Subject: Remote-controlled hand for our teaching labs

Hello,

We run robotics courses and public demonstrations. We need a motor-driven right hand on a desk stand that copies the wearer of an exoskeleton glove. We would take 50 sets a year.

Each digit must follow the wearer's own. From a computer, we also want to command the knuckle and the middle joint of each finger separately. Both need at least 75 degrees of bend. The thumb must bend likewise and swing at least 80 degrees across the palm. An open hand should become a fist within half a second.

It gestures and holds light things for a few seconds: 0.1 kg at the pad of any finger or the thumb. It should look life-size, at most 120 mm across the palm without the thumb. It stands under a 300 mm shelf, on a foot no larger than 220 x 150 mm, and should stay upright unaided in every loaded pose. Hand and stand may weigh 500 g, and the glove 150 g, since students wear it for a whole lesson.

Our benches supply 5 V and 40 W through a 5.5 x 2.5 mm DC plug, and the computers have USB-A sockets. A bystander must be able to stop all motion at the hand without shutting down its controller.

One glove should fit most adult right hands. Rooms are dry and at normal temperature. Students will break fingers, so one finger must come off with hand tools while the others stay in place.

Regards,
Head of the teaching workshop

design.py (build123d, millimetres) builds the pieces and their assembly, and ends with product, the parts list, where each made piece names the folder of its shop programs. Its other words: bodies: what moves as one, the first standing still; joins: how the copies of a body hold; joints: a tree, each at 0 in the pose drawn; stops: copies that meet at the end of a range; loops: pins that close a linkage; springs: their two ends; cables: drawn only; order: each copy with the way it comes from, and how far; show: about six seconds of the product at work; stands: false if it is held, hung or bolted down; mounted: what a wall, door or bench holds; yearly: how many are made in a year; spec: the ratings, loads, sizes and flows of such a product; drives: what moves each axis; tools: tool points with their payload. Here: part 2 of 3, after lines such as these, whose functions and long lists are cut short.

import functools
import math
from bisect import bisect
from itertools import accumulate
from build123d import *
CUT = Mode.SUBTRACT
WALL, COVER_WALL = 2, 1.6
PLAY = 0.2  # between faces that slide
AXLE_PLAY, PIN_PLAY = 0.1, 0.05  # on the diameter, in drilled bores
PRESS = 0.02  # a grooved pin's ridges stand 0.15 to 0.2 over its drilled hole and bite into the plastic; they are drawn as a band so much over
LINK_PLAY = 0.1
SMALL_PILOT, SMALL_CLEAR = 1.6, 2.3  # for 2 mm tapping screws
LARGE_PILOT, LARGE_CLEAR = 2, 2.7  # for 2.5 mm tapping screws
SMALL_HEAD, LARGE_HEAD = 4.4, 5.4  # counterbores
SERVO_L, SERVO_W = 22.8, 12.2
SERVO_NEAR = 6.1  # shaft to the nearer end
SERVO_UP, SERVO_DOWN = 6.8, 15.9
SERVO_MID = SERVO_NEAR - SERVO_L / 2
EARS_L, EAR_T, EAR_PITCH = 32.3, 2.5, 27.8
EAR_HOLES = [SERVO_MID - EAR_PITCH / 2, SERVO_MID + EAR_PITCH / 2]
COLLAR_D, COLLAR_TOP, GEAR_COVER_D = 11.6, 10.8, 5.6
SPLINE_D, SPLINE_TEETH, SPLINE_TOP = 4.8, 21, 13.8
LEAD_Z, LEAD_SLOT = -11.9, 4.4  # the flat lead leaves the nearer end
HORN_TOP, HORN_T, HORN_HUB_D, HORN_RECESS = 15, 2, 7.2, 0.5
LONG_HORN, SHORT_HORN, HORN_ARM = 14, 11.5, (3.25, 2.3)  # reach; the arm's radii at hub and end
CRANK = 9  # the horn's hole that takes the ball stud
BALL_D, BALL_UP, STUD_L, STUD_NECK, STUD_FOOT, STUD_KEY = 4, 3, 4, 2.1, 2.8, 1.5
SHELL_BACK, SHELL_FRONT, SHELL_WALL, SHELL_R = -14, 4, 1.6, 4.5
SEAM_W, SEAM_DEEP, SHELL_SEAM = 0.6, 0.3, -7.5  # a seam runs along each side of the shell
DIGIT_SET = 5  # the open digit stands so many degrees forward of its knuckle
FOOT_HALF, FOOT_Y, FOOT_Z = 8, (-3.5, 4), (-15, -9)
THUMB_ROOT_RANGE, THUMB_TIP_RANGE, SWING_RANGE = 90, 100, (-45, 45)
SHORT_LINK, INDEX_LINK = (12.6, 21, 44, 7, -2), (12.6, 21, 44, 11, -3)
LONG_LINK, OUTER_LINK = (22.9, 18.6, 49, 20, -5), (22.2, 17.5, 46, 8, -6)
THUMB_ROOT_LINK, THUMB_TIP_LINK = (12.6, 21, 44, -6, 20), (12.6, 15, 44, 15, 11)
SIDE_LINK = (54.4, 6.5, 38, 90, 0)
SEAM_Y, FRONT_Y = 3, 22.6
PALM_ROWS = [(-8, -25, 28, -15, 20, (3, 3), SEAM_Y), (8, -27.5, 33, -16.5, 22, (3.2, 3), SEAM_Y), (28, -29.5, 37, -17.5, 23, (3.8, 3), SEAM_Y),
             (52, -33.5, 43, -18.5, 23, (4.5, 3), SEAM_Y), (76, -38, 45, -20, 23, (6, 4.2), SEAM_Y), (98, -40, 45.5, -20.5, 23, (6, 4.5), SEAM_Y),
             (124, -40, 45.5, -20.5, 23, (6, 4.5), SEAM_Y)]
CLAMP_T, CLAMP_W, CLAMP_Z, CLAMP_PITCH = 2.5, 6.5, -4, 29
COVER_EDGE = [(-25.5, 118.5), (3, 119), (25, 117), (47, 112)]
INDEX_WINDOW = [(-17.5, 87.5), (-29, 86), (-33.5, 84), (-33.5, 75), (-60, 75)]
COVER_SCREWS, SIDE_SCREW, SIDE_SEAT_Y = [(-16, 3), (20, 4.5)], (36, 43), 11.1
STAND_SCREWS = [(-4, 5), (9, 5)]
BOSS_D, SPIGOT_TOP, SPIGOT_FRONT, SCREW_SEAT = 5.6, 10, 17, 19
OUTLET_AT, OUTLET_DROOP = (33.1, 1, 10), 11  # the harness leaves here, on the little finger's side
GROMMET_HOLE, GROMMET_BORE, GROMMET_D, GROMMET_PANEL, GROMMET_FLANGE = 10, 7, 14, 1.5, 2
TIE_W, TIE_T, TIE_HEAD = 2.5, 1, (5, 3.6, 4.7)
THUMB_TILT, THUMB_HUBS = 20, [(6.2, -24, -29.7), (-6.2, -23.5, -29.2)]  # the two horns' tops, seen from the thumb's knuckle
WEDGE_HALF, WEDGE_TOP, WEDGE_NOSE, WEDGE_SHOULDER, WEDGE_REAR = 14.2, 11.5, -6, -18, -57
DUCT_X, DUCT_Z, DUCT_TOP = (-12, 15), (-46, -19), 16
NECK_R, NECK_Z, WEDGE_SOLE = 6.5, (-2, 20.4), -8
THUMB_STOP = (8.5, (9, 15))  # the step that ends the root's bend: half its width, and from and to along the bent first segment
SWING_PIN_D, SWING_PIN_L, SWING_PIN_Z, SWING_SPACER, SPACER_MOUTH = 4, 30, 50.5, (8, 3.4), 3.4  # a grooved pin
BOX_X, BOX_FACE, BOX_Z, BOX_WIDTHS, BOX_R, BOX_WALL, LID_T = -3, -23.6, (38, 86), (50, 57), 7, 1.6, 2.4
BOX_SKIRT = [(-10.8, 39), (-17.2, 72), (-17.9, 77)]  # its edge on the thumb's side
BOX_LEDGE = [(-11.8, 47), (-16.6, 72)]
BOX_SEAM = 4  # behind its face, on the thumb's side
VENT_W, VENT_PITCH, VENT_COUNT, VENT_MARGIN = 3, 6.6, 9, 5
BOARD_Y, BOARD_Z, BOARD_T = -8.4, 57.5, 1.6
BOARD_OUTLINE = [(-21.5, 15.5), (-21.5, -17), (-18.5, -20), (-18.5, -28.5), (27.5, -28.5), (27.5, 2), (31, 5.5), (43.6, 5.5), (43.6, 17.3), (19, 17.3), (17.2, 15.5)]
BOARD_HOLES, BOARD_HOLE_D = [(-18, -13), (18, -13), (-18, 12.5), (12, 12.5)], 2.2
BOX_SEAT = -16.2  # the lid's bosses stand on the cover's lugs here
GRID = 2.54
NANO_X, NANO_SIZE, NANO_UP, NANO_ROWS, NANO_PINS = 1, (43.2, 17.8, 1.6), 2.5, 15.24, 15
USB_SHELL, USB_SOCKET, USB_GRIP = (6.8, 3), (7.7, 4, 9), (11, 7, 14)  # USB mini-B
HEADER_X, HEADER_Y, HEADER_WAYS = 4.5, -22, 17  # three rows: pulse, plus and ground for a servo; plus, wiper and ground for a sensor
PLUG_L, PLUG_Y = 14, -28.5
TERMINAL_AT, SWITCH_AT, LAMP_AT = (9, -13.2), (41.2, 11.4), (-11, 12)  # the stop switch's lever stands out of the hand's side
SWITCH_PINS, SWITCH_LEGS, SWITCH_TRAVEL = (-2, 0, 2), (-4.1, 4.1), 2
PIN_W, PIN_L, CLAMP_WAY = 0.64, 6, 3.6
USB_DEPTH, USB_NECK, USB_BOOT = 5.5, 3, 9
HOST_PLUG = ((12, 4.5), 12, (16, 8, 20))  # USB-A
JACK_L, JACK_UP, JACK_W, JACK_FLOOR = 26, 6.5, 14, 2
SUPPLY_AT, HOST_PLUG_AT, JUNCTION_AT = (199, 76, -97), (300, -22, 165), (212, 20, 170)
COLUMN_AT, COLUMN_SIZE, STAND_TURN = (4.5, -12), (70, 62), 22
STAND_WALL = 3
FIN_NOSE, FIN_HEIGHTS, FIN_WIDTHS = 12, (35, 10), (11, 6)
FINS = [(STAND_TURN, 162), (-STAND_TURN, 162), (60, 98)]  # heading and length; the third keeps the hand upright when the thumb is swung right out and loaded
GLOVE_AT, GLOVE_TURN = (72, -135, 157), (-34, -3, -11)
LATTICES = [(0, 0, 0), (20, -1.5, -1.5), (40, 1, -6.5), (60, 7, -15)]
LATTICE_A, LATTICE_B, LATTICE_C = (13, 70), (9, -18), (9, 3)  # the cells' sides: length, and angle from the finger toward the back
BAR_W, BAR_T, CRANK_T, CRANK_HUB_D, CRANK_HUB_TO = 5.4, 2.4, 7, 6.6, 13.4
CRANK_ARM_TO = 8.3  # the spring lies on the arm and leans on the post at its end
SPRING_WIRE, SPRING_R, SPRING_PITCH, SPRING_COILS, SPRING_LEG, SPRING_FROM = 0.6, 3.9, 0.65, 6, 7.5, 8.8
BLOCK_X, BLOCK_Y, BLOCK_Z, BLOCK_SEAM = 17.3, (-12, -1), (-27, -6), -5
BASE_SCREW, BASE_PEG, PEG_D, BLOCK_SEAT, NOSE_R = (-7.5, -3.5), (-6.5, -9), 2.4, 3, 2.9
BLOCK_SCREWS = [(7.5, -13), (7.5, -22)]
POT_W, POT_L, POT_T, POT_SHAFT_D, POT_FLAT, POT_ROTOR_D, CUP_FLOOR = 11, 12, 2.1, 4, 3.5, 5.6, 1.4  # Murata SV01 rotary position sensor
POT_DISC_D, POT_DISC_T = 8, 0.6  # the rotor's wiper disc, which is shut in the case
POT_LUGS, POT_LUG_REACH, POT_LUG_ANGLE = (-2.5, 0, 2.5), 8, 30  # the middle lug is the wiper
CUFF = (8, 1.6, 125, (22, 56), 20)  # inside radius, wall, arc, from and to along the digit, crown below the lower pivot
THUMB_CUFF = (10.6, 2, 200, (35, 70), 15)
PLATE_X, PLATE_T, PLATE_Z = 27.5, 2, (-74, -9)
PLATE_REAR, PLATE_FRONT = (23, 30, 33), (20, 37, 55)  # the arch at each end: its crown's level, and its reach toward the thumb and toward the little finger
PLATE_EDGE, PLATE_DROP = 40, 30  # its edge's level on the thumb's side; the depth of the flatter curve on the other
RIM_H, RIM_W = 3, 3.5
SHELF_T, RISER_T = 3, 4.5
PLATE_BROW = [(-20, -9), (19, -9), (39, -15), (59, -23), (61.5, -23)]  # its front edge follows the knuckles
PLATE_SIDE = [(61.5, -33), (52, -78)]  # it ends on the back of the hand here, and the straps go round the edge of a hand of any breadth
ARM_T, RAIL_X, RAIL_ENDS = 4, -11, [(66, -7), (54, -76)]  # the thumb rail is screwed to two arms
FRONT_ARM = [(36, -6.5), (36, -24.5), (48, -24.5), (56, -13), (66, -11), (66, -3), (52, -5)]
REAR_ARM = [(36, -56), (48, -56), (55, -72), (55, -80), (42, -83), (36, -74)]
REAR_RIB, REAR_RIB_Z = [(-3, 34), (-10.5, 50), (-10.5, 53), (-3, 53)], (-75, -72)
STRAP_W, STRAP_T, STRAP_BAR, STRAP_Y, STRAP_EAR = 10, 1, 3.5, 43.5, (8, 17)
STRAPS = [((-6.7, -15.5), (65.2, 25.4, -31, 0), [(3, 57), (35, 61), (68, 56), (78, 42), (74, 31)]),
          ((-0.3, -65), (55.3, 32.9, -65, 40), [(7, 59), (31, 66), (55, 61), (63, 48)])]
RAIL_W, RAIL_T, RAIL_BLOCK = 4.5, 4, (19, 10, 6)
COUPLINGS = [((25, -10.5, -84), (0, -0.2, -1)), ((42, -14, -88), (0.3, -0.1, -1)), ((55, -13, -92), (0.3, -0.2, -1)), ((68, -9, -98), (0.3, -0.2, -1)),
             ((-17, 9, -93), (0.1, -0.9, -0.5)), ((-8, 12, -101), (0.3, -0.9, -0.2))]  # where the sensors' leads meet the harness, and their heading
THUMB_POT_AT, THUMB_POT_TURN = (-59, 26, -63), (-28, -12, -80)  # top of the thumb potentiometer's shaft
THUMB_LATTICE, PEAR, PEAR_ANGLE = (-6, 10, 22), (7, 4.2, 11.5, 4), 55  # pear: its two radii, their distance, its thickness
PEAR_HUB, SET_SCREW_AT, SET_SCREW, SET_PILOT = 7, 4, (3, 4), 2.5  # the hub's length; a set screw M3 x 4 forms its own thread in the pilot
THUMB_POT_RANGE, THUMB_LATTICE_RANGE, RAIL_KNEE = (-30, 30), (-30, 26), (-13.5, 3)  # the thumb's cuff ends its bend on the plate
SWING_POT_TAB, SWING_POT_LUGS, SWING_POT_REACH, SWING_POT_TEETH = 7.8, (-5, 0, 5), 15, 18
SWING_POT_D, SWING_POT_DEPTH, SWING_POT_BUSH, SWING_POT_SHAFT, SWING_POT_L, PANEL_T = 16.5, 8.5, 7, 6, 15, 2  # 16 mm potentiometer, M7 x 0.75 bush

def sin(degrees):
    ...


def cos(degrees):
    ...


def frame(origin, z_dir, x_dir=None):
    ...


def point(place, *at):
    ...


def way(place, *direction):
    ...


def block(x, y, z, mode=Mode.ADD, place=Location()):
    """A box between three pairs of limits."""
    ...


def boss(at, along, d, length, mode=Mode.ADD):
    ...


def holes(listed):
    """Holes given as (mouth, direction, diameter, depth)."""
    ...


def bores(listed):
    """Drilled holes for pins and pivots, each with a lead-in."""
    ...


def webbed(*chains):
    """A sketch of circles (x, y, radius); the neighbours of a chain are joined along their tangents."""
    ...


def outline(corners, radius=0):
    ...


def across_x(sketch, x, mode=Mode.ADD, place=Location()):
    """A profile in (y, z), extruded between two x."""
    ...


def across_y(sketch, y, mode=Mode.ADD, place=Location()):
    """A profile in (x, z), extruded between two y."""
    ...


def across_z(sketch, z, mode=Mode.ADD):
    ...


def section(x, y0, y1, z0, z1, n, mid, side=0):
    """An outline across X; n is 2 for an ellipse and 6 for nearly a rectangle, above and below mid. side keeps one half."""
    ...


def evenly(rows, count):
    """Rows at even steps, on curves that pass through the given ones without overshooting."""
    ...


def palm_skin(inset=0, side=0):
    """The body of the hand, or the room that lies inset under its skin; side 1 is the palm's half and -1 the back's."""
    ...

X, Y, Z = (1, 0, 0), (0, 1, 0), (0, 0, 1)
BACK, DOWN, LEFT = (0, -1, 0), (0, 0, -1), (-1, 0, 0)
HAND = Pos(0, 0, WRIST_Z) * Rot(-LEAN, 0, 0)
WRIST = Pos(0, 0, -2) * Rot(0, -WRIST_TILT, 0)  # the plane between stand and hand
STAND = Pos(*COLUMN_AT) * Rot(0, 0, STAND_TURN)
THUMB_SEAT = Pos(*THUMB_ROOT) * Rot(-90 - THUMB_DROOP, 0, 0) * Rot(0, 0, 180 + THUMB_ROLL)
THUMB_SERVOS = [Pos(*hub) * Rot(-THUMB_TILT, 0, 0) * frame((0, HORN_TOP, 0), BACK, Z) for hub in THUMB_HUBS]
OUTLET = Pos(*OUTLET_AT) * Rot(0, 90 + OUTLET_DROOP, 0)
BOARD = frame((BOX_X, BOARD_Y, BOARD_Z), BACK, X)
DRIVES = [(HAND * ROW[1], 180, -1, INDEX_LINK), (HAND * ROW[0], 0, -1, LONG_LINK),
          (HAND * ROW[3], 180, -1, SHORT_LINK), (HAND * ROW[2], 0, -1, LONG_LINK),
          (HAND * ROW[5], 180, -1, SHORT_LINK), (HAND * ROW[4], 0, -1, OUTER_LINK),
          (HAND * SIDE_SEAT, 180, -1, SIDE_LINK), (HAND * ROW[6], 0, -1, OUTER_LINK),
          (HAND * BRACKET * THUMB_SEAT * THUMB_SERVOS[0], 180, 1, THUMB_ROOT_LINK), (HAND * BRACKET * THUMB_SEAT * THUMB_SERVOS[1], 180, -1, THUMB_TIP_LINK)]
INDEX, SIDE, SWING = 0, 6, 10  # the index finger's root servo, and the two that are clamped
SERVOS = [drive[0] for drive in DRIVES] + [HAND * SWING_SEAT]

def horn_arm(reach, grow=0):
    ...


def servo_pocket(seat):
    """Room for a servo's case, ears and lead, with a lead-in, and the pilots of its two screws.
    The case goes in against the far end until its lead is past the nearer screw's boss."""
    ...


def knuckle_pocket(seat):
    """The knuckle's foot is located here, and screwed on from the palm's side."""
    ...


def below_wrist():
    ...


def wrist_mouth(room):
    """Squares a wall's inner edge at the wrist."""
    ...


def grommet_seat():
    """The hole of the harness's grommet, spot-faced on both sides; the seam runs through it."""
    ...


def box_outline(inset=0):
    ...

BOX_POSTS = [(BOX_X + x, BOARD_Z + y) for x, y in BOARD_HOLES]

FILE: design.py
USB_Y = BOARD_Y - BOARD_T - NANO_UP - NANO_SIZE[2] - USB_SOCKET[1] / 2
BOX_SIDE = BOX_X + sum(BOX_WIDTHS) / 4


def make_back_cover():
    board_face = BOARD_Y - BOARD_T
    with BuildPart() as cover:
        add(palm_skin(0, -1))
        add(palm_skin(COVER_WALL, -1), mode=CUT)
        wrist_mouth(palm_skin(COVER_WALL, -1))
        across_y(box_outline(BOX_WALL + 0.4), (-30, board_face + 2), CUT)
        across_x(outline([*BOX_LEDGE, *[(-30, z) for _, z in BOX_LEDGE[::-1]]]), (-31, -26), CUT)  # blunts the opening's edge under the lid
        for x, z in BOX_POSTS:  # lugs between the board and the lid
            boss((x, BOX_SEAT, z), Y, BOSS_D, board_face - BOX_SEAT)
        with BuildPart(mode=Mode.PRIVATE) as arms:
            for x, z in BOX_POSTS:
                edge = (BOX_X + math.copysign(BOX_WIDTHS[1] / 2, x), z) if z < BOARD_Z or x < 0 else (x + 4.5, BOX_Z[1])
                across_y(webbed([(x, z, BOSS_D / 2 - 0.2), (*edge, 2.4)]), (BOX_SEAT, board_face - 0.4))
                boss((edge[0], BOX_SEAT + 1, edge[1]), BACK, 4.4, 8)
            block((-60, 60), (BOX_SEAT + 3.1, 0), (BOX_Z[1] - 12, 130), CUT)  # the horns pass here
            for x, z in COVER_SCREWS:
                boss((x, SEAM_Y, z), BACK, BOSS_D, 30)
            x, z = SIDE_SCREW
            across_y(webbed([(x, z, BOSS_D / 2), (x + 8, z, BOSS_D / 2 + 1)]), (-30, SEAM_Y))
            add(palm_skin(WALL / 2, -1), mode=Mode.INTERSECT)
            block((-60, 60), (SEAM_Y, 10), (-20, 130), CUT)
        add(arms.part)
        across_y(outline([*INDEX_WINDOW[::-1], *COVER_EDGE, (47, 130), (-60, 130)]), (-30, 10), CUT)
        below_wrist()
        holes([((x, BOX_SEAT - 5, z), Y, SMALL_CLEAR, 15) for x, z in BOX_POSTS])
        holes([((x, SEAM_Y, z), BACK, LARGE_PILOT, 10) for x, z in COVER_SCREWS] + [((SIDE_SCREW[0], SEAM_Y, SIDE_SCREW[1]), BACK, LARGE_PILOT, 9)])
        block((BOX_SIDE - 4, 60), (-30, USB_Y + USB_GRIP[1] / 2 + 0.5), (BOARD_Z - USB_GRIP[0] / 2 - 0.7, BOARD_Z + USB_GRIP[0] / 2 + 0.7), CUT)
        block((BOX_SIDE - 4, 60), (-30, board_face + 2), (BOARD_Z + USB_GRIP[0] / 2, BOARD_Z + SWITCH_AT[1] + 7), CUT)  # a fingertip's way to the switch
        boss(point(OUTLET), way(OUTLET, *DOWN), GROMMET_D + 2, GROMMET_PANEL)
        block((0, 60), (SEAM_Y, 20), (-20, 30), CUT)
        grommet_seat()
    return cover.part


def make_box_lid():
    with BuildPart() as vents:
        with BuildSketch(Plane.XZ.offset(-BOX_FACE + 1)):
            with Locations(Location((BOX_X, sum(BOX_Z) / 2), 45)):
                with GridLocations(VENT_PITCH, 1, VENT_COUNT, 1):
                    Rectangle(VENT_W, 100)
        extrude(amount=-LID_T - 2)
        across_y(box_outline(VENT_MARGIN), (-30, 0), Mode.INTERSECT)
    with BuildPart() as lid:
        across_y(box_outline(), (BOX_FACE, 0))
        chamfer(lid.faces().sort_by(Axis.Y)[0].edges(), 0.6)
        across_y(box_outline(BOX_WALL), (BOX_FACE + LID_T, 1), CUT)
        add(palm_skin(-0.1), mode=CUT)
        across_x(outline([*BOX_SKIRT, (0, BOX_SKIRT[-1][1]), (0, BOX_SKIRT[0][1])]), (-40, BOX_X - BOX_WIDTHS[0] / 2 + 2), CUT)  # blunts the feather edge
        add(vents.part, mode=CUT)
        with BuildSketch(Plane.XZ.offset(-BOX_FACE - BOX_SEAM)) as seam:
            add(box_outline(-1))
            add(box_outline(SEAM_DEEP), mode=CUT)
            add(outline([(-40, 30), (-15, 30), (-15, BOX_Z[0] + 4), (-26, BOX_Z[1] - 12), (-40, BOX_Z[1] - 12)]), mode=Mode.INTERSECT)
        extrude(seam.sketch, amount=SEAM_W, mode=CUT)
        for x, z in BOX_POSTS:  # the screws come from inside
            boss((x, BOX_SEAT, z), BACK, BOSS_D - 0.4, BOX_SEAT - BOX_FACE - 0.8)
            boss((x, BOX_SEAT, z), BACK, SMALL_PILOT, 5, CUT)
        block((-40, INDEX_WINDOW[0][0]), (BOX_FACE + 6, 1), (BOX_Z[1] - 9, BOX_Z[1] + 1), CUT)  # clears the middle finger's link
        block((BOX_SIDE - 4, BOX_SIDE + 4), (USB_Y - USB_SOCKET[1] / 2 - 0.5, 1), (BOARD_Z - USB_SOCKET[0] / 2 - 0.6, BOARD_Z + USB_SOCKET[0] / 2 + 0.6), CUT)
    return lid.part


BRACKET_BORES = [((0, 0, NECK_Z[1]), DOWN, SWING_PIN_D + AXLE_PLAY, NECK_Z[1])]


def make_thumb_bracket():
    """Carries the thumb with the two servos that bend it. It swings on a pin that stands in the palm and runs through its neck; the horn only turns it."""
    seats = [THUMB_SEAT * servo for servo in THUMB_SERVOS]
    ears = THUMB_SERVOS[0].position
    underside = [(ears.Y + (z - ears.Z) * sin(THUMB_TILT) / cos(THUMB_TILT), z) for z in (WEDGE_REAR, FOOT_Z[0] - 1)]
    wedge = outline([*underside, (underside[1][0], FOOT_Z[1]), (FOOT_Y[1], WEDGE_NOSE), (WEDGE_TOP, WEDGE_SHOULDER), (WEDGE_TOP, DUCT_Z[0] - 2), (2, WEDGE_REAR)], 1)
    heel = point(THUMB_SEAT, 3, 0, WEDGE_REAR + 8)
    rest = [point(Rot(-DIGIT_SET - THUMB_ROOT_RANGE, 0, 0), 0, SHELL_FRONT + PIN_PLAY, z) for z in THUMB_STOP[1]]
    step = outline([*[(at.Y, at.Z) for at in rest], (rest[1].Y, DUCT_Z[1] - 0.5), (9, DUCT_Z[1] - 0.5), (5, -8.5)])
    with BuildPart() as bracket:
        across_x(wedge, (-WEDGE_HALF, WEDGE_HALF), place=THUMB_SEAT)
        across_x(step, (-THUMB_STOP[0], THUMB_STOP[0]), place=THUMB_SEAT)  # the bent first segment stops on it
        across_z(webbed([(0, 0, NECK_R), (heel.X, heel.Y, NECK_R + 1)]), NECK_Z)
        across_z(Rot(0, 0, 90) * horn_arm(SHORT_HORN, WALL + 0.4), (NECK_Z[0], WALL))
        with BuildPart(mode=Mode.PRIVATE) as duct:  # a ledge on top covers the two leads
            block(DUCT_X, (WEDGE_TOP - 1, DUCT_TOP), DUCT_Z)
            fillet(duct.edges().filter_by(Axis.Z).group_by(Axis.Y)[-1], 1.5)
        add(THUMB_SEAT * duct.part)
        block((DUCT_X[0] + WALL, DUCT_X[1] - 2 * WALL), (WEDGE_TOP - 0.5, DUCT_TOP - 1.4), (DUCT_Z[0] - 6, DUCT_Z[1] - 1.5), CUT, THUMB_SEAT)
        for seat in seats:
            servo_pocket(seat)
        _, y, z = point(THUMB_SERVOS[0], SERVO_NEAR, 0, LEAD_Z)  # the leads turn up into the duct, through a window that passes their plugs
        block((DUCT_X[0] + WALL, DUCT_X[1] - 2 * WALL), (y - 1.5, WEDGE_TOP), (z - PLUG_L, z + 5.5), CUT, THUMB_SEAT)
        knuckle_pocket(THUMB_SEAT)
        block((-50, 50), (-20, 90), (-30, WEDGE_SOLE), CUT)  # a flat to print on
        across_z(Rot(0, 0, 90) * horn_arm(SHORT_HORN, LINK_PLAY), (WEDGE_SOLE, 0), CUT)  # the horn's shape drives it
        boss((0, 0, 0), DOWN, HORN_HUB_D + 2 * PLAY, -NECK_Z[0], CUT)
        boss((0, 0, 0), Z, SMALL_HEAD + 0.2, 1.5, CUT)
        bores(BRACKET_BORES)
    return bracket.part


def make_swing_spacer():
    """Clips onto the swing pin. Without it the bracket lifts off its horn, and the swing servo and then the thumb come out."""
    with BuildPart() as spacer:
        boss((0, 0, 0), Z, *SWING_SPACER)
        boss((0, 0, 0), Z, SWING_PIN_D + 2 * PLAY, SWING_SPACER[1], CUT)
        mouth = [(side * (SPACER_MOUTH / 2 + flare), y) for side in (-1, 1) for flare, y in ((0, 0), (0, 2.2), (0.9, 4.4))[::side]]
        across_z(outline(mouth), (0, SWING_SPACER[1]), CUT)
    return spacer.part


def make_stand():
    """The column that carries the wrist, and its foot, which reaches under the leaning hand."""
    lying = Plane((0, 0, 0), x_dir=Z, z_dir=Y)
    wrist = evenly(PALM_ROWS, 34)[1][1:]

    def column(inset, low, high):
        wide, deep = (size / 2 - inset for size in COLUMN_SIZE)
        x0, x1, y0, y1, n, mid = wrist
        floor = STAND * (lying * section(low, -wide, wide, -deep, deep, (2.5, 2.5), 0))
        return Solid.make_loft([floor, HAND * WRIST * (lying * section(high, x0 + inset, x1 - inset, y0 + inset, y1 - inset, n, mid))])

    fins = []
    for turn, length in FINS:
        with BuildPart() as fin:
            across_x(outline([(0, 0), (length, 0), (length, 1.5), (length - FIN_NOSE, FIN_HEIGHTS[1]), (0, FIN_HEIGHTS[0])]), (-10, 10))
            (root, tip) = (width / 2 for width in FIN_WIDTHS)
            across_z(webbed([(0, 0, root), (0, length - tip - 0.2, tip)]), (0, 50), Mode.INTERSECT)
        fins.append(Pos(*COLUMN_AT) * Rot(0, 0, turn) * fin.part)
    with BuildPart() as spigot:
        across_x(outline([(SEAM_Y, -10), (SPIGOT_FRONT, -10), (SPIGOT_FRONT, SPIGOT_TOP - 1), (SPIGOT_FRONT - 1, SPIGOT_TOP), (SEAM_Y, SPIGOT_TOP)]), (-40, 40))
        add(palm_skin(WALL + PLAY, 1), mode=Mode.INTERSECT)
        block((-60, 60), (-60, 60), (-30, -1), CUT, WRIST)
        holes([((x, SEAM_Y, z), Y, LARGE_CLEAR, 30) for x, z in COVER_SCREWS])
        holes([((x, SCREW_SEAT, z), BACK, LARGE_PILOT, 11) for x, z in STAND_SCREWS])
        block((OUTLET_AT[0] - 9.5, 40), (0, OUTLET_AT[1] + GROMMET_D / 2 + 0.6), (OUTLET_AT[2] - GROMMET_D / 2 - 0.6, 20), CUT)  # room for grommet and tie
    with BuildPart() as stand:
        add(column(0, 0, 0))
        for toe in fins:
            add(toe)
        with BuildPart(mode=Mode.PRIVATE) as hollow:
            add(column(STAND_WALL, -1, -STAND_WALL))
        add(hollow.part, mode=CUT)
        add(HAND * spigot.part)
    return stand.part


# ---- The glove. Each digit has a lattice of two parallelograms, which turns its cuff about a centre below the bars and a potentiometer with it

def cell(length, angle):
    return Vector(-length * sin(angle), length * cos(angle))


LOW_PIVOT, SENSOR, CROSSING = Vector(0, 0), cell(*LATTICE_A), cell(*LATTICE_B)  # as (y, z)
CRANK_END, FRONT_TOP = SENSOR + CROSSING, CROSSING + cell(*LATTICE_C)
CUFF_HEEL, CUFF_TOE = CROSSING - SENSOR, FRONT_TOP - SENSOR
THIN, THICK = (0, BAR_T), (BAR_T + PLAY, BAR_T + PLAY + CRANK_T)  # the lattice's two layers
POT_FACE = CRANK_HUB_TO + PLAY + CUP_FLOOR
POT_SEAT = frame((POT_FACE, SENSOR.X, SENSOR.Y), LEFT, (0, sin(POT_LUG_ANGLE), -cos(POT_LUG_ANGLE)))  # z along the shaft, x along the lugs
GLOVE = Pos(*GLOVE_AT) * Rot(*GLOVE_TURN)
THUMB_POT = Pos(*THUMB_POT_AT) * Rot(*THUMB_POT_TURN)
SWING_POT_SEAT = frame((0, SWING_POT_L, 0), BACK, DOWN)  # in the thumb potentiometer's frame, x along the lugs
SENSORS = [*[GLOVE * Pos(*at) for at in LATTICES], GLOVE * THUMB_POT * Pos(*THUMB_LATTICE)]


def bar(pivots):
    return [(pivot.X, pivot.Y, BAR_W / 2) for pivot in pivots]


def running_bores(*pivots):
    return [((THIN[0], pivot.X, pivot.Y), X, 2.5 + LINK_PLAY, BAR_T) for pivot in pivots]


def pilot_bores(*pivots):
    return [((THICK[0], pivot.X, pivot.Y), X, LARGE_PILOT, CRANK_T) for pivot in pivots]


BASE_BORES = running_bores(LOW_PIVOT, SENSOR, Vector(BASE_SCREW))
CROSS_BORES, FRONT_BORES = running_bores(CRANK_END, CROSSING, CUFF_HEEL), running_bores(FRONT_TOP, CUFF_TOE)
BENT_BORES, CRANK_BORES, CUFF_BORES = pilot_bores(LOW_PIVOT, CROSSING, FRONT_TOP), pilot_bores(SENSOR, CRANK_END), pilot_bores(CUFF_HEEL, CUFF_TOE)


def make_base_link():
    with BuildPart() as link:
        across_x(webbed(bar([LOW_PIVOT, SENSOR, Vector(BASE_SCREW), Vector(BASE_PEG)]), bar([LOW_PIVOT, Vector(BASE_SCREW)])), THIN)
        across_x(outline([(0, 0), (SENSOR.X, SENSOR.Y), BASE_SCREW]), THIN)
        boss((0, *BASE_PEG), X, PEG_D + PLAY, BAR_T, CUT)
        bores(BASE_BORES)
    return link.part


def make_cross_bar():
    with BuildPart() as link:
        across_x(webbed(bar([CRANK_END, CUFF_HEEL])), THIN)
        bores(CROSS_BORES)
    return link.part


def make_front_link():
    with BuildPart() as link:
        across_x(webbed(bar([FRONT_TOP, CUFF_TOE])), THIN)
        bores(FRONT_BORES)
    return link.part


def make_bent_bar():
    with BuildPart() as link:
        across_x(webbed(bar([LOW_PIVOT, CROSSING, FRONT_TOP])), THICK)
        bores(BENT_BORES)
    return link.part


def pot_outline(grow=0):
    with BuildSketch() as sketch:
        Circle(POT_W / 2 + grow)
        Rectangle(POT_L - POT_W / 2 + grow, POT_W + 2 * grow, align=(Align.MIN, Align.CENTER))
    return sketch.sketch


def make_sensor_crank():
    with BuildPart() as crank:
        across_x(webbed(bar([SENSOR, CRANK_END])), (THICK[0], CRANK_ARM_TO))
        boss((THICK[0], CRANK_END.X, CRANK_END.Y), X, BAR_W, CRANK_HUB_TO - THICK[0])
        boss((THICK[0], SENSOR.X, SENSOR.Y), X, CRANK_HUB_D, CRANK_HUB_TO - THICK[0])
        boss((CRANK_HUB_TO, SENSOR.X, SENSOR.Y), X, POT_SHAFT_D - PIN_PLAY, POT_FACE + POT_T - CRANK_HUB_TO)  # journal
        block((POT_FLAT - POT_SHAFT_D / 2 - PIN_PLAY / 2, POT_W), (-POT_W, POT_W), (-POT_T - 1, PLAY), CUT, POT_SEAT)  # its flat turns the sensor's rotor
        bores(CRANK_BORES)
    return crank.part


def leg_root(rest, radius, side):
    """Where a leg leaves the coil to lean on a round rest, as an angle from the finger toward the palm."""
    run = Vector(rest) - SENSOR
    return math.degrees(math.atan2(run.X, run.Y)) + side * math.degrees(math.acos((SPRING_R + radius + SPRING_WIRE / 2) / run.length))


SPRING_START, SPRING_END = leg_root(BASE_SCREW, NOSE_R, -1), leg_root(CRANK_END, BAR_W / 2, 1)
SPRING_WRAP = 360 * SPRING_COILS + SPRING_START - SPRING_END
SPRING_SEAT = frame((SPRING_FROM, SENSOR.X, SENSOR.Y), X, (0, sin(SPRING_START), cos(SPRING_START)))
SPRING_COIL = Edge.make_helix(SPRING_PITCH, SPRING_PITCH * SPRING_WRAP / 360, SPRING_R)
SPRING_TIPS = [SPRING_COIL @ 0 - Vector(Y) * SPRING_LEG, SPRING_COIL @ 1 + Vector(-sin(SPRING_WRAP), cos(SPRING_WRAP)) * SPRING_LEG]


def make_cuff_spring():
    """Lies round the crank's hub, and presses the cuff on the digit so that it follows."""
    path = Wire([Edge.make_line(SPRING_TIPS[0], SPRING_COIL @ 0), SPRING_COIL, Edge.make_line(SPRING_COIL @ 1, SPRING_TIPS[1])])
    with BuildPart() as spring:
        with BuildSketch(Plane(SPRING_TIPS[0], z_dir=Y)):
            Circle(SPRING_WIRE / 2)
        sweep(path=path)
    return spring.part


def cuff(radius, wall, arc, length, crown):
    """The lattice's last bar, with the shell that lies on the digit."""
    centre = (sum(THICK) / 2, crown + wall + radius)
    with BuildPart() as shell:
        with BuildSketch(Plane.XY.offset(length[0])):
            with Locations(centre):
                Circle(radius + wall)
            gap = [(centre[0] + 40 * sin(a), centre[1] - 40 * cos(a)) for a in (arc / 2, 135, 225, -arc / 2)]
            add(outline([centre, *gap]), mode=CUT)
        extrude(amount=length[1] - length[0])
        across_x(webbed([*bar([CUFF_HEEL, CUFF_TOE]), (crown + 0.5, length[0] + 3, 2.2), (crown + 0.8, length[0] + 14, 1.2)]), THICK)
        boss((*centre, length[0] - 3), Z, 2 * radius, length[1], CUT)
        bores(CUFF_BORES)
    return shell.part


def make_finger_cuff():
    return cuff(*CUFF)


def make_thumb_cuff():
    return cuff(*THUMB_CUFF)


def sensor_head(rear):
    """The front of a sensor block: the seat of the base link, the crank's bearing, the seat of the potentiometer and the groove for its wires."""
    with BuildPart() as head:
        block((BAR_T, BLOCK_X), BLOCK_Y, (rear, BLOCK_Z[1]))
        chamfer(head.edges().filter_by(Axis.X).group_by(Axis.Y)[0].sort_by(Axis.Z)[0], 2)
        across_x(webbed([(*BASE_SCREW, NOSE_R), (*BASE_PEG, 4)]), (BAR_T, POT_FACE))
        across_x(webbed([(SENSOR.X, SENSOR.Y, POT_W / 2 + 0.3), (*BASE_PEG, 4.5)]), (POT_FACE - CUP_FLOOR, POT_FACE))
        block((1, POT_LUG_REACH + 1), (-POT_W / 2 - 1.3, POT_W / 2 + 1.3), (POT_FACE - BLOCK_X, CUP_FLOOR), place=POT_SEAT)  # two cheeks keep it from turning
        boss((BAR_T, *BASE_PEG), LEFT, PEG_D, BAR_T - PLAY)
        boss((BAR_T, *BASE_SCREW), X, LARGE_PILOT, 7, CUT)
        extrude(POT_SEAT * pot_outline(LINK_PLAY), amount=POT_T + 1, dir=X, mode=CUT)
        boss(POT_SEAT.position, LEFT, POT_SHAFT_D + PLAY, CUP_FLOOR, CUT)
        block((0, POT_LUG_REACH + 4), (POT_LUGS[0] - 1.2, POT_LUGS[-1] + 1.2), (-POT_T - 1, 0), CUT, POT_SEAT)
        block((POT_FACE, BLOCK_X), (BLOCK_Y[0] + 2.5, BLOCK_Y[1]), (rear, BASE_SCREW[1]), CUT)
    return head.part


def make_sensor_block():
    with BuildPart() as body:
        add(sensor_head(BLOCK_Z[0]))
        seam = (BLOCK_SEAM - SEAM_W / 2, BLOCK_SEAM + SEAM_W / 2)
        block((0, BAR_T + SEAM_DEEP), seam, (BLOCK_Z[0], BASE_PEG[1] - 4.5), CUT)
        block((0, BLOCK_X), seam, (BLOCK_Z[0], BLOCK_Z[0] + SEAM_DEEP), CUT)
        across_z(outline([(BAR_T - 1, BLOCK_Y[0] + 2), (BAR_T - 1, BLOCK_Y[0] - 1), (BAR_T + 2, BLOCK_Y[0] - 1)]), BLOCK_Z, CUT)  # bevel
        for x, z in BLOCK_SCREWS:
            boss((x, BLOCK_Y[1], z), BACK, LARGE_CLEAR, BLOCK_SEAT, CUT)
            boss((x, BLOCK_Y[1] - BLOCK_SEAT, z), BACK, LARGE_HEAD, 12, CUT)
    return body.part


THUMB_BLOCK_BORES = [((0, PEAR_HUB, 0), BACK, SWING_POT_SHAFT - LINK_PLAY, PEAR_HUB)]
SET_SCREW_HOLE = ((SWING_POT_SHAFT / 2 + SET_SCREW[1], SET_SCREW_AT, 0), LEFT, SET_PILOT, SET_SCREW[1] + 1)


def make_thumb_block():
    """The thumb's sensor block, on a pear-shaped hub that turns the large potentiometer. The shaft's knurl bites into the drilled bore,
    and a set screw bears in line with the shaft's slit."""
    large, small, apart, thick = PEAR
    tail = (-apart * sin(PEAR_ANGLE), -apart * cos(PEAR_ANGLE))
    with BuildPart() as body:
        across_y(webbed([(*tail, small), (0, 0, large)]), (0, thick))
        boss((0, 0, 0), Y, 2 * large, PEAR_HUB)
        across_y(webbed([(0, 0, large - 1), (1, large + 3.5, 4.2)]), (1.5, thick + 2))
        add(Pos(*THUMB_LATTICE) * sensor_head(large + 1 - THUMB_LATTICE[2]))
        boss((tail[0], 0, tail[1]), Y, 2.4, thick, CUT)
        bores([*THUMB_BLOCK_BORES, SET_SCREW_HOLE])
    return body.part


def arch(inset, ends):
    """The back of the glove between two stations, as a solid: round on the thumb's side, flatter on the other."""
    sections = []
    for z in ends:
        share = (z - PLATE_Z[0]) / (PLATE_Z[1] - PLATE_Z[0])
        crown, near, far = (rear + (front - rear) * share for rear, front in zip(PLATE_REAR, PLATE_FRONT))
        quarters = [(inset - near, PLATE_EDGE - crown, 0.8, range(0, 90, 15)), (far - inset, PLATE_DROP, 0.9, range(90, -1, -15))]
        curve = [(PLATE_X + reach * max(cos(t), 0) ** power, crown + deep - (deep - inset) * sin(t) ** power, z) for reach, deep, power, turns in quarters for t in turns]
        corner = (curve[0][0], curve[-1][1], z)
        sections.append(Wire([Edge.make_spline(curve, parameters=list(range(len(curve)))), Edge.make_line(curve[-1], corner), Edge.make_line(corner, curve[0])]))
    return Solid.make_loft(sections)


def strap_bars(near, far):
    """The two bars that a strap is looped round: x leads away from the plate, y through the bar."""
    return Pos(near[0] - ARM_T / 2, STRAP_Y, near[1]) * Rot(0, 0, 90), Pos(*far[:3]) * Rot(0, 0, far[3])


def make_glove_plate():
    with BuildPart() as plate:
        add(arch(0, PLATE_Z))
        add(arch(-RIM_H, (PLATE_Z[0] - 1, PLATE_Z[0] + RIM_W - 1)))
        across_y(outline([*PLATE_BROW, *PLATE_SIDE, (100, PLATE_SIDE[-1][1]), (100, 10), (PLATE_BROW[0][0], 10)]), (0, 70), CUT)
        block((-20, 10), (PLATE_EDGE, 70), (-80, 0), CUT)
        for number, at in enumerate(LATTICES):  # a riser and a shelf under each sensor block
            place, last, top = Pos(*at), number == len(LATTICES) - 1, BLOCK_Y[1]
            wall = (PLATE_Z[1] - RISER_T - 0.5, PLATE_Z[1] - 0.5)
            block((-4, BLOCK_X - 4 if last else BLOCK_X), (top, top + SHELF_T), (BLOCK_Z[0], wall[1]), place=place)
            block((4.5, 10.5), (top, top + 2 * SHELF_T), (BLOCK_Z[0] + 1, wall[1] - 1), place=place)
            block((-4, 1.3 if last else 17), (top + 1, PLATE_EDGE - 2 - at[1]), wall, place=place)
            gusset = outline([(top + 1, wall[0] + 1), (top + 1, wall[0] - 1), (12, -20), (22, BLOCK_Z[0] + 3), (PLATE_EDGE - 3 - at[1], BLOCK_Z[0] + 3), (PLATE_EDGE - 3 - at[1], wall[0] + 1)])
            across_x(gusset, (-4, -1.5), place=place)
            holes([(point(place, x, top, z), Y, LARGE_PILOT, 2 * SHELF_T) for x, z in BLOCK_SCREWS])
        across_z(outline(REAR_RIB), REAR_RIB_Z)
        add(arch(PLATE_T, (PLATE_Z[0] - 2, PLATE_Z[1] + 1)), mode=CUT)
        slot = STRAP_T / 2 + PLAY
        for arm, (near, far, _), end in zip((FRONT_ARM, REAR_ARM), STRAPS, RAIL_ENDS):
            across_x(outline(arm, 1), (near[0] - ARM_T, near[0]))
            boss((RAIL_X, *end), X, 8, max(near[0] - RAIL_X, 8))
            boss((RAIL_X, *end), X, LARGE_PILOT, 7, CUT)
            block((-STRAP_EAR[0], STRAP_BAR / 2), (-ARM_T / 2, ARM_T / 2), (-STRAP_EAR[1] / 2, STRAP_EAR[1] / 2), place=strap_bars(near, far)[1])
            slots = webbed(*[[(side * (STRAP_BAR / 2 + slot), z, slot) for z in (-STRAP_W / 2, STRAP_W / 2)] for side in (-1, 1)])
            for place in strap_bars(near, far):
                across_y(slots, (-ARM_T / 2 - 1.5, ARM_T / 2 + 1.5), CUT, place)
    return plate.part


def make_thumb_rail():
    """Bridges the two arms of the plate, and carries the thumb's large potentiometer on a bracket."""
    foot = Vector(RAIL_X - RAIL_T / 2, *[(front + 2 * rear) / 3 for front, rear in zip(*RAIL_ENDS)])
    with BuildPart() as rail:
        across_x(webbed([(*end, RAIL_W / 2) for end in RAIL_ENDS], *[[(*end, 3.6)] for end in RAIL_ENDS]), (RAIL_X - RAIL_T, RAIL_X))
        across_y(webbed([(0, 0, SWING_POT_TAB + 2.7), (*RAIL_KNEE, 5)]), (SWING_POT_L - PANEL_T, SWING_POT_L), place=THUMB_POT)
        with BuildSketch(Plane(THUMB_POT * Pos(RAIL_KNEE[0], SWING_POT_L - 1, RAIL_KNEE[1]) * Rot(-90, 0, 0))):
            Circle(4)
        with BuildSketch(Plane(foot, x_dir=Y, z_dir=X)):
            Circle(4)
        loft()
        length, width, thick = RAIL_BLOCK  # the block that the bracket stands on
        block((-thick + RAIL_T / 2, RAIL_T / 2 - 0.5), (-width / 2, width / 2), (-6, length - 6), place=frame(foot, Vector(0, *RAIL_ENDS[0]) - Vector(0, *RAIL_ENDS[1]), X))
        boss(point(THUMB_POT * SWING_POT_SEAT), way(THUMB_POT, *BACK), SWING_POT_BUSH + 0.3, PANEL_T, CUT)
        boss(point(THUMB_POT * SWING_POT_SEAT, 0, SWING_POT_TAB, 0), way(THUMB_POT, *BACK), 3, PANEL_T, CUT)  # for its locating tab
        holes([((RAIL_X, *end), LEFT, LARGE_CLEAR, RAIL_T) for end in RAIL_ENDS])
    return rail.part

# ---- Bought parts

def make_servo_case():
    with BuildPart() as case:
        block((SERVO_NEAR - SERVO_L, SERVO_NEAR), (-SERVO_W / 2, SERVO_W / 2), (-SERVO_DOWN, SERVO_UP))
        fillet(case.edges().filter_by(Axis.Z), 0.6)
        for z in (3.6, -10.2):  # seams between gear cap, body and floor
            with BuildSketch(Plane.XY.offset(z)):
                with Locations((SERVO_MID, 0)):
                    Rectangle(SERVO_L + 1, SERVO_W + 1)
                    Rectangle(SERVO_L - 0.5, SERVO_W - 0.5, mode=CUT)
            extrude(amount=0.25, mode=CUT)
        with BuildSketch():
            with Locations((SERVO_MID, 0)):
                RectangleRounded(EARS_L, SERVO_W, 1)
        extrude(amount=EAR_T)
        holes([((x, 0, 0), Z, 2.1, EAR_T) for x in EAR_HOLES])
        boss((0, 0, SERVO_UP), Z, COLLAR_D, COLLAR_TOP - SERVO_UP)
        boss((-6.6, 0, SERVO_UP), Z, GEAR_COVER_D, COLLAR_TOP - SERVO_UP)
        boss((0, 0, COLLAR_TOP), DOWN, SPLINE_D + 0.2, 2, CUT)
        block((SERVO_NEAR - 1.5, SERVO_NEAR), (-2, 2), (LEAD_Z - 0.85, LEAD_Z + 0.85), CUT)
    return case.part


def spline(diameter, teeth):
    return outline([((diameter / 2 - 0.25 * (k % 2)) * cos(k * 180 / teeth), (diameter / 2 - 0.25 * (k % 2)) * sin(k * 180 / teeth)) for k in range(2 * teeth)])


def make_servo_output():
    with BuildPart() as output:
        boss((0, 0, COLLAR_TOP - 2), Z, SPLINE_D, 2.3)
        across_z(spline(SPLINE_D, SPLINE_TEETH), (COLLAR_TOP + 0.3, SPLINE_TOP))
        boss((0, 0, SPLINE_TOP), DOWN, 2, 4.3, CUT)
    return output.part


def servo_horn(reach):
    """A single-arm horn of the broad kind, with a 2 mm hole at the crank radius."""
    with BuildPart() as horn:
        boss((0, 0, COLLAR_TOP + 0.5), Z, HORN_HUB_D, HORN_TOP - COLLAR_TOP - 0.5)
        across_z(horn_arm(reach), (HORN_TOP - HORN_T, HORN_TOP))
        across_z(spline(SPLINE_D + 0.04, SPLINE_TEETH), (COLLAR_TOP, SPLINE_TOP), CUT)
        holes([((0, 0, HORN_TOP), DOWN, SMALL_HEAD, HORN_RECESS), ((0, 0, HORN_TOP), DOWN, 2.2, 3), ((CRANK, 0, HORN_TOP), DOWN, 2.1, HORN_T)])
        holes([((x, 0, HORN_TOP), DOWN, 1, HORN_T) for x in (6, 12) if x < reach - 1.5])
    return horn.part


def make_long_horn():
    return servo_horn(LONG_HORN)


def make_short_horn():
    return servo_horn(SHORT_HORN)


def make_ball_stud():
    with BuildPart() as stud:
        with BuildSketch(Plane.XZ):
            Polygon((0, -STUD_L), (0.8, -STUD_L), (1, 0.2 - STUD_L), (1, 0), (STUD_FOOT / 2, 0), (STUD_FOOT / 2, 0.25), (STUD_NECK / 2, 0.7), (STUD_NECK / 2, BALL_UP), (0, BALL_UP), align=None)
        revolve(axis=Axis.Z)
        with Locations((0, 0, BALL_UP)):
            Sphere(BALL_D / 2)
        with BuildSketch(Plane.XY.offset(BALL_UP)):
            RegularPolygon(STUD_KEY / 2, 6, major_radius=False)
        extrude(amount=BALL_D, mode=CUT)
    return stud.part


def make_nut():
    """ISO 4032 M2."""
    with BuildPart() as nut:
        with BuildSketch():
            RegularPolygon(2, 6, major_radius=False, rotation=30)
            Circle(1, mode=CUT)
        extrude(amount=1.6)
    return nut.part


def pan_screw(d, length, head, height, point_length):
    with BuildPart() as screw:
        with BuildSketch(Plane.XZ):
            with BuildLine():
                Polyline((0.3 * head, height), (0, height), (0, -length), (max(d / 2 - point_length, d / 10), -length), (d / 2, point_length - length), (d / 2, 0),
                         (head / 2, 0), (head / 2, 0.55 * height))
                RadiusArc((head / 2, 0.55 * height), (0.3 * head, height), -0.35 * head)
            make_face()
        revolve(axis=Axis.Z)
        with Locations((0, 0, height)):  # cross recess
            Box(0.55 * head, 0.13 * head, height, mode=CUT)
            Box(0.13 * head, 0.55 * head, height, mode=CUT)
    return screw.part


def make_tapping_screw(d, length):
    return pan_screw(d, length, 1.9 * d, 0.83 * d, 0.8 * d)


def make_horn_screw():
    """ISO 7045 M2 x 4."""
    return pan_screw(2, 4, 4, 1.6, 0.24)


def make_grooved_pin(d, length, grip):
    """Three grooves raise ridges over the stretch that grips; the smooth rest is the pivot."""
    with BuildPart() as pin:
        boss((0, 0, 0), Z, d, length)
        chamfer(pin.edges().filter_by(GeomType.CIRCLE), d / 10)
        boss((0, 0, grip[0]), Z, d + PRESS, grip[1] - grip[0])
        with BuildSketch(Plane.XY.offset(grip[0])):
            with PolarLocations(d / 2, 3):
                Rectangle(d / 8, d / 8, rotation=45)
        extrude(amount=grip[1] - grip[0], mode=CUT)
    return pin.part


def make_set_screw():
    """Sizes of ISO 4026."""
    d, length = SET_SCREW
    with BuildPart() as screw:
        boss((0, 0, 0), DOWN, d, length)
        chamfer(screw.edges().sort_by(Axis.Z)[0], 0.35)
        with BuildSketch():
            RegularPolygon(d / 4, 6, major_radius=False)
        extrude(amount=-d / 2, mode=CUT)
    return screw.part


def make_sensor_pot():
    """Case of the position sensor."""
    with BuildPart() as case:
        across_z(pot_outline(), (-POT_T, 0))
        for y in POT_LUGS:
            block((0, POT_LUG_REACH), (y - 0.4, y + 0.4), (-POT_T / 2 - 0.15, -POT_T / 2 + 0.15))
        boss((0, 0, 0), DOWN, POT_ROTOR_D + LINK_PLAY, POT_T, CUT)
        boss((0, 0, (POT_DISC_T + LINK_PLAY - POT_T) / 2), DOWN, POT_DISC_D + PLAY, POT_DISC_T + LINK_PLAY, CUT)
    return case.part


def make_sensor_pot_shaft():
    """Its hollow rotor."""
    with BuildPart() as shaft:
        boss((0, 0, -PIN_PLAY), DOWN, POT_ROTOR_D, POT_T - PIN_PLAY)
        boss((0, 0, (POT_DISC_T - POT_T) / 2), DOWN, POT_DISC_D, POT_DISC_T)
        with BuildSketch():
            Circle(POT_SHAFT_D / 2)
            with Locations((POT_FLAT - POT_SHAFT_D / 2, 0)):
                Rectangle(POT_W, POT_W, align=(Align.MIN, Align.CENTER), mode=CUT)
        extrude(amount=-POT_T, mode=CUT)
    return shaft.part


def make_swing_pot():
    """Case of the 16 mm potentiometer."""
    with BuildPart() as case:
        boss((0, 0, 0), DOWN, SWING_POT_D, SWING_POT_DEPTH)
        fillet(case.edges().sort_by(Axis.Z)[0], 0.8)
        block((0, SWING_POT_REACH - 4), (-7, 7), (-3.3, -1.9))
        for y in SWING_POT_LUGS:
            block((0, SWING_POT_REACH), (y - 1.1, y + 1.1), (-3.8, -3.3))
        boss((0, 0, 0), Z, SWING_POT_BUSH, SWING_POT_BUSH)
        block((-1.2, 1.2), (SWING_POT_TAB - 0.45, SWING_POT_TAB + 0.45), (-0.5, 1.5))
        boss((0, 0, -1.5), Z, SWING_POT_SHAFT + 0.1, SWING_POT_L, CUT)
    return case.part


def make_swing_pot_shaft():
    with BuildPart() as shaft:
        boss((0, 0, -1.45), Z, SWING_POT_SHAFT, 1.45 + SWING_POT_BUSH + 1)
        across_z(spline(SWING_POT_SHAFT, SWING_POT_TEETH), (SWING_POT_BUSH + 1, SWING_POT_L))
        block((-0.5, 0.5), (-4, 4), (SWING_POT_BUSH + 2, SWING_POT_L), CUT)
    return shaft.part


def make_swing_pot_nut():
    with BuildPart() as nut:
        boss((0, 0, PANEL_T), Z, 11.6, 0.5)
        with BuildSketch(Plane.XY.offset(PANEL_T + 0.5)):
            RegularPolygon(5, 6, major_radius=False)
        extrude(amount=2)
        boss((0, 0, 0), Z, SWING_POT_BUSH, 10, CUT)
    return nut.part


def strap(near, far, through):
    """Goes round the hand, and is looped round a bar of the plate at each end."""
    bars, inside = strap_bars(near, far), (ARM_T + STRAP_T) / 2
    ends = [point(place, 0, side * inside, 0) for place, side in zip(bars, (-1, 1))]
    with BuildPart() as band:
        with BuildSketch(Plane.XY.offset(far[2] - STRAP_W)):
            with BuildLine():
                Spline((ends[0].X, ends[0].Y), *through, (ends[1].X, ends[1].Y), tangents=[way(bars[0], *X), way(bars[1], *LEFT)], tangent_scalars=[1, 1])
            trace(line_width=STRAP_T - 0.1)
            with Locations(*[Pos(0, 0, -place.position.Z) * place for place in bars]):
                RectangleRounded(STRAP_BAR + 2 * STRAP_T, ARM_T + 2 * STRAP_T, 0.8)
                Rectangle(STRAP_BAR, ARM_T, mode=CUT)
        extrude(amount=near[1] - far[2] + 2 * STRAP_W)
        stations = [(near[0] - 10, near[1]), (near[0] + 2, near[1]), (far[0] - 6, far[2]), (far[0] + 30, far[2])]
        across_y(outline([*[(x, z - STRAP_W / 2) for x, z in stations], *[(x, z + STRAP_W / 2) for x, z in stations[::-1]]]), (0, 100), Mode.INTERSECT)
    return band.part


def make_palm_strap():
    return strap(*STRAPS[0])


def make_wrist_strap():
    return strap(*STRAPS[1])


# ---- The carrier board, what is soldered to it, and the plugs

NANO_HOLES = [(NANO_X + (k - NANO_PINS // 2) * GRID, side * NANO_ROWS / 2) for side in (-1, 1) for k in range(NANO_PINS)]
HEADER_COLUMNS = [HEADER_X + (k - HEADER_WAYS // 2) * GRID for k in range(HEADER_WAYS)]
HEADER_ROWS = [(HEADER_Y + (1 - k) * GRID, (k - 2.5) * GRID) for k in range(3)]  # where each row passes the board, and how far under it its pins lie
TERMINAL_HOLES = [(TERMINAL_AT[0] + side * GRID, TERMINAL_AT[1]) for side in (-1, 1)]
LAMP_HOLES = [(LAMP_AT[0] + side * GRID / 2, LAMP_AT[1]) for side in (-1, 1)]
SWITCH_SEAT = Pos(*SWITCH_AT, BOARD_T) * Rot(0, 0, 90)
USB_MOUTH = NANO_X + NANO_SIZE[0] / 2 + 1.8


def make_carrier_board():
    drills = [(BOARD_HOLES, BOARD_HOLE_D), (NANO_HOLES, 1), ([(x, y) for x in HEADER_COLUMNS for y, _ in HEADER_ROWS], 1), (TERMINAL_HOLES, 1.3), (LAMP_HOLES, 0.9),
              ([(SWITCH_AT[0], SWITCH_AT[1] + y) for y in SWITCH_PINS], 0.9), ([(SWITCH_AT[0], SWITCH_AT[1] + y) for y in SWITCH_LEGS], 1.5)]
    with BuildPart() as board:
        with BuildSketch():
            add(outline(BOARD_OUTLINE))
            for places, d in drills:
                with Locations(*places):
                    Circle(d / 2, mode=CUT)
        extrude(amount=BOARD_T)
    return board.part


def make_controller():
    length, width, thick = NANO_SIZE
    top, (wide, high, deep) = BOARD_T + NANO_UP + thick, USB_SOCKET
    with BuildPart() as module:
        block((NANO_X - length / 2, NANO_X + length / 2), (-width / 2, width / 2), (top - thick, top))
        with Locations(*[(NANO_X, side * NANO_ROWS / 2, BOARD_T + NANO_UP / 2) for side in (-1, 1)]):
            Box(NANO_PINS * GRID, GRID, NANO_UP)
        with BuildSketch(Plane.XY.offset(-1.2)):
            with Locations(*NANO_HOLES):
                Circle(PIN_W / 2)
        extrude(amount=top + 2.2)
        with Locations(Location((NANO_X + 3, 0, top + 0.5), 45)):
            Box(7, 7, 1)
        block((NANO_X - 8, NANO_X - 4.5), (-3, 3), (top, top + 2))  # reset button
        block((USB_MOUTH - deep, USB_MOUTH), (-wide / 2, wide / 2), (top, top + high))
        with Locations((USB_MOUTH, 0, top + high / 2)):
            Box(2 * USB_DEPTH, USB_SHELL[0], USB_SHELL[1] - PRESS, mode=CUT)  # its springs grip the shell
    return module.part


def make_pin_header():
    with BuildPart() as header:
        block((HEADER_COLUMNS[0] - GRID / 2, HEADER_COLUMNS[-1] + GRID / 2), (PLUG_Y, PLUG_Y + 2.5), (-3 * GRID, 0))
        half = PIN_W / 2
        for y, z in HEADER_ROWS:
            bent = [(y - half, BOARD_T + 1.2), (y + half, BOARD_T + 1.2), (y + half, z - half), (PLUG_Y - PIN_L, z - half), (PLUG_Y - PIN_L, z + half), (y - half, z + half)]
            pin = extrude(Plane.YZ.offset(-half) * outline(bent), amount=PIN_W, dir=X, mode=Mode.PRIVATE)
            with Locations(*[(x, 0, 0) for x in HEADER_COLUMNS]):
                add(pin)
    return header.part


def make_plug():
    """Three ways at 2.54 mm along y, keyed by two bevels; its mouth is at z = 0."""
    with BuildPart() as plug:
        block((-1.24, 1.24), (-1.5 * GRID, 1.5 * GRID), (0, PLUG_L))
        chamfer(plug.edges().filter_by(Axis.Z).group_by(Axis.X)[0], 0.5)
        with GridLocations(1, GRID, 1, 3):
            Box(PIN_W - 0.02, PIN_W - 0.02, 2 * PIN_L + 1, mode=CUT)
        holes([((0, k * GRID, PLUG_L), DOWN, 1.5, 2) for k in (-1, 0, 1)])
    return plug.part


def make_coupling():
    """A three-way plug and socket, pushed together."""
    with BuildPart() as pair:
        block((-1.27, 1.27), (-1.5 * GRID, 1.5 * GRID), (-PLUG_L, PLUG_L))
        Box(4, 10, 0.4, mode=CUT)
        Box(1.6, 6.6, 0.4)
        holes([((0, k * GRID, end * PLUG_L), (0, 0, -end), 1.5, 2) for k in (-1, 0, 1) for end in (-1, 1)])
    return pair.part


def screw_clamps():
    """The two poles of a screw terminal, 5.08 mm apart; the wires enter from -y."""
    with BuildPart() as clamps:
        across_x(outline([(-4, 0), (-4, 6.4), (-2.6, 10), (3.2, 10), (3.6, 6.4), (3.6, 0)]), (-2 * GRID, 2 * GRID))
        for x in (-GRID, GRID):
            block((x - 1.4, x + 1.4), (-4, 1), (CLAMP_WAY - 1.6, CLAMP_WAY + 1.6), CUT)
            boss((x, 0, 10), DOWN, 3.8, 1.8, CUT)
            block((x - 1.7, x + 1.7), (-0.3, 0.3), (7.4, 10), CUT)
    return clamps.part


def make_terminal():
    with BuildPart() as terminal:
        add(screw_clamps())
        for x in (-GRID, GRID):
            boss((x, 0, 0), DOWN, 1, 3.4)
    return terminal.part


def make_lamp():
    """LED 3 mm."""
    with BuildPart() as lamp:
        boss((0, 0, 0), Z, 3.8, 1)
        boss((0, 0, 1), Z, 3, 4.2)
        fillet(lamp.edges().sort_by(Axis.Z)[-1], 1.4)
        for side in (-1, 1):
            block((side * GRID / 2 - 0.25, side * GRID / 2 + 0.25), (-0.25, 0.25), (-4, 0))
    return lamp.part


def make_switch():
    with BuildPart() as body:
        block((-4.3, 4.3), (-2.25, 2.25), (0, 4.4))
        block((-2.1, 2.1), (-2.25, -1.25), (1.35, 3.05), CUT)
        for x in SWITCH_PINS:
            block((x - 0.3, x + 0.3), (-0.2, 0.2), (-3, 0))
        for x in SWITCH_LEGS:
            block((x - 0.15, x + 0.15), (-0.55, 0.55), (-3, 0))
    return body.part


def make_switch_lever():
    with BuildPart() as knob:
        block((0, 2), (-6.25, -1.3), (1.45, 2.95))
    return knob.part


def usb_plug(shell, depth, grip):
    """Its shell points to -x."""
    with BuildPart() as plug:
        with BuildSketch(Plane.YZ):
            RectangleRounded(*grip[:2], 1.5)
        extrude(amount=grip[2])
        with Locations(Location((grip[2] + USB_BOOT / 2, 0, 0), (0, 90, 0))):
            Cone(3.2, 2.5, USB_BOOT)
        block((-depth, 0), (-shell[0] / 2, shell[0] / 2), (-shell[1] / 2, shell[1] / 2))
    return plug.part


def make_usb_plug():
    return usb_plug(USB_SHELL, USB_DEPTH + USB_NECK, USB_GRIP)


def make_host_plug():
    return usb_plug(*HOST_PLUG)


def make_grommet():
    with BuildPart() as grommet:
        for z in (0, -GROMMET_PANEL - GROMMET_FLANGE):
            boss((0, 0, z), Z, GROMMET_D, GROMMET_FLANGE)
        fillet(grommet.edges().filter_by(GeomType.CIRCLE), 0.4 * GROMMET_FLANGE)
        boss((0, 0, 0), DOWN, GROMMET_HOLE, GROMMET_PANEL)
        boss((0, 0, GROMMET_FLANGE), DOWN, GROMMET_BORE, GROMMET_PANEL + 2 * GROMMET_FLANGE, CUT)
        block((0, GROMMET_D), (-0.1, 0.1), (-GROMMET_D, GROMMET_D), CUT)  # split, so that it goes round the plugged harness
    return grommet.part


def make_cable_tie():
    """Drawn tight round the harness; it bears on the grommet when the leads are pulled."""
    length, height, width = TIE_HEAD
    with BuildPart() as tie:
        boss((0, 0, -TIE_W / 2), Z, GROMMET_BORE + 2 * TIE_T, TIE_W)
        with Locations((-(GROMMET_BORE + height) / 2, 0, 0)):
            Box(height, length, width)
        boss((0, 0, -width), Z, GROMMET_BORE, 2 * width, CUT)
    return tie.part


def make_power_socket():
    """A closed adapter that lies on the desk, with a 5.5 x 2.5 socket at one end and screw clamps at the other."""
    with BuildPart() as adapter:
        block((-JACK_W / 2, JACK_W / 2), (-4, 4), (0, JACK_FLOOR))
        add(Pos(0, 0, JACK_FLOOR) * screw_clamps())
        with BuildSketch(Plane.XZ.offset(-3)):
            with Locations((0, JACK_UP)):
                RectangleRounded(JACK_W, 2 * JACK_UP, 2)
        extrude(amount=-JACK_L / 2)
        boss((0, JACK_L, JACK_UP), BACK, 11, JACK_L / 2)
        boss((0, JACK_L, JACK_UP), BACK, 5.5, 9.5, CUT)
    return adapter.part


def make_power_plug():
    with BuildPart() as plug:
        boss((0, JACK_L - 9.5, JACK_UP), Y, 5.5, 11)
        boss((0, JACK_L + 1.5, JACK_UP), Y, 10, 20)
        with Locations(Location((0, JACK_L + 21.5 + USB_BOOT / 2, JACK_UP), (-90, 0, 0))):
            Cone(3.8, 2.5, USB_BOOT)
    return plug.part


# ---- Where the small parts go

LINK_SIZES = {"Index link": INDEX_LINK, "Short link": SHORT_LINK, "Long link": LONG_LINK, "Outer link": OUTER_LINK, "Side link": SIDE_LINK,
              "Thumb root link": THUMB_ROOT_LINK, "Thumb tip link": THUMB_TIP_LINK}
ON_LINK = {name: [k for k, drive in enumerate(DRIVES) if drive[3] == size] for name, size in LINK_SIZES.items()}
ON_LONG_HORN = [INDEX, ON_LINK["Short link"][0], *ON_LINK["Thumb root link"], *ON_LINK["Thumb tip link"]]
ON_SHORT_HORN = [k for k in range(len(SERVOS)) if k not in ON_LONG_HORN]
IN_POCKETS = [k for k in range(len(SERVOS)) if k not in (SIDE, SWING)]
CLAMPS = [SERVOS[k] * frame((SERVO_MID, SERVO_W / 2, CLAMP_Z), Y, X) for k in (SIDE, SWING)]
LATTICE_PIVOTS = [SENSOR, CRANK_END, LOW_PIVOT, CROSSING, FRONT_TOP, CUFF_HEEL, CUFF_TOE]
PLUGS = [HAND * BOARD * frame((x, PLUG_Y, HEADER_ROWS[1][1]), BACK, X) for x in HEADER_COLUMNS]
COUPLING_PLACES = [GLOVE * frame(at, heading, Vector(heading).cross(Vector(0.3, 0.8, -0.5))) for at, heading in COUPLINGS]
JUNCTION = Pos(*JUNCTION_AT[:2], 1.5 * GRID) * Rot(0, 0, JUNCTION_AT[2])
DESK_COUPLINGS = [JUNCTION * frame((n % 2 * 3, (n - 2.5) * 3.2, 0), X, Y) for n in range(len(COUPLINGS))]
USB_PLUG = HAND * Pos(BOX_X + USB_MOUTH + USB_NECK, USB_Y, BOARD_Z) * Rot(90, 0, 0)
HOST = Pos(*HOST_PLUG_AT[:2], HOST_PLUG[2][1] / 2) * Rot(0, 0, HOST_PLUG_AT[2])
SUPPLY = Pos(*SUPPLY_AT[:2]) * Rot(0, 0, SUPPLY_AT[2])
TIE_AT = -GROMMET_PANEL - GROMMET_FLANGE - TIE_HEAD[2] / 2
TERMINAL = HAND * BOARD * Pos(*TERMINAL_AT, BOARD_T)
LARGE_POT = GLOVE * THUMB_POT * SWING_POT_SEAT
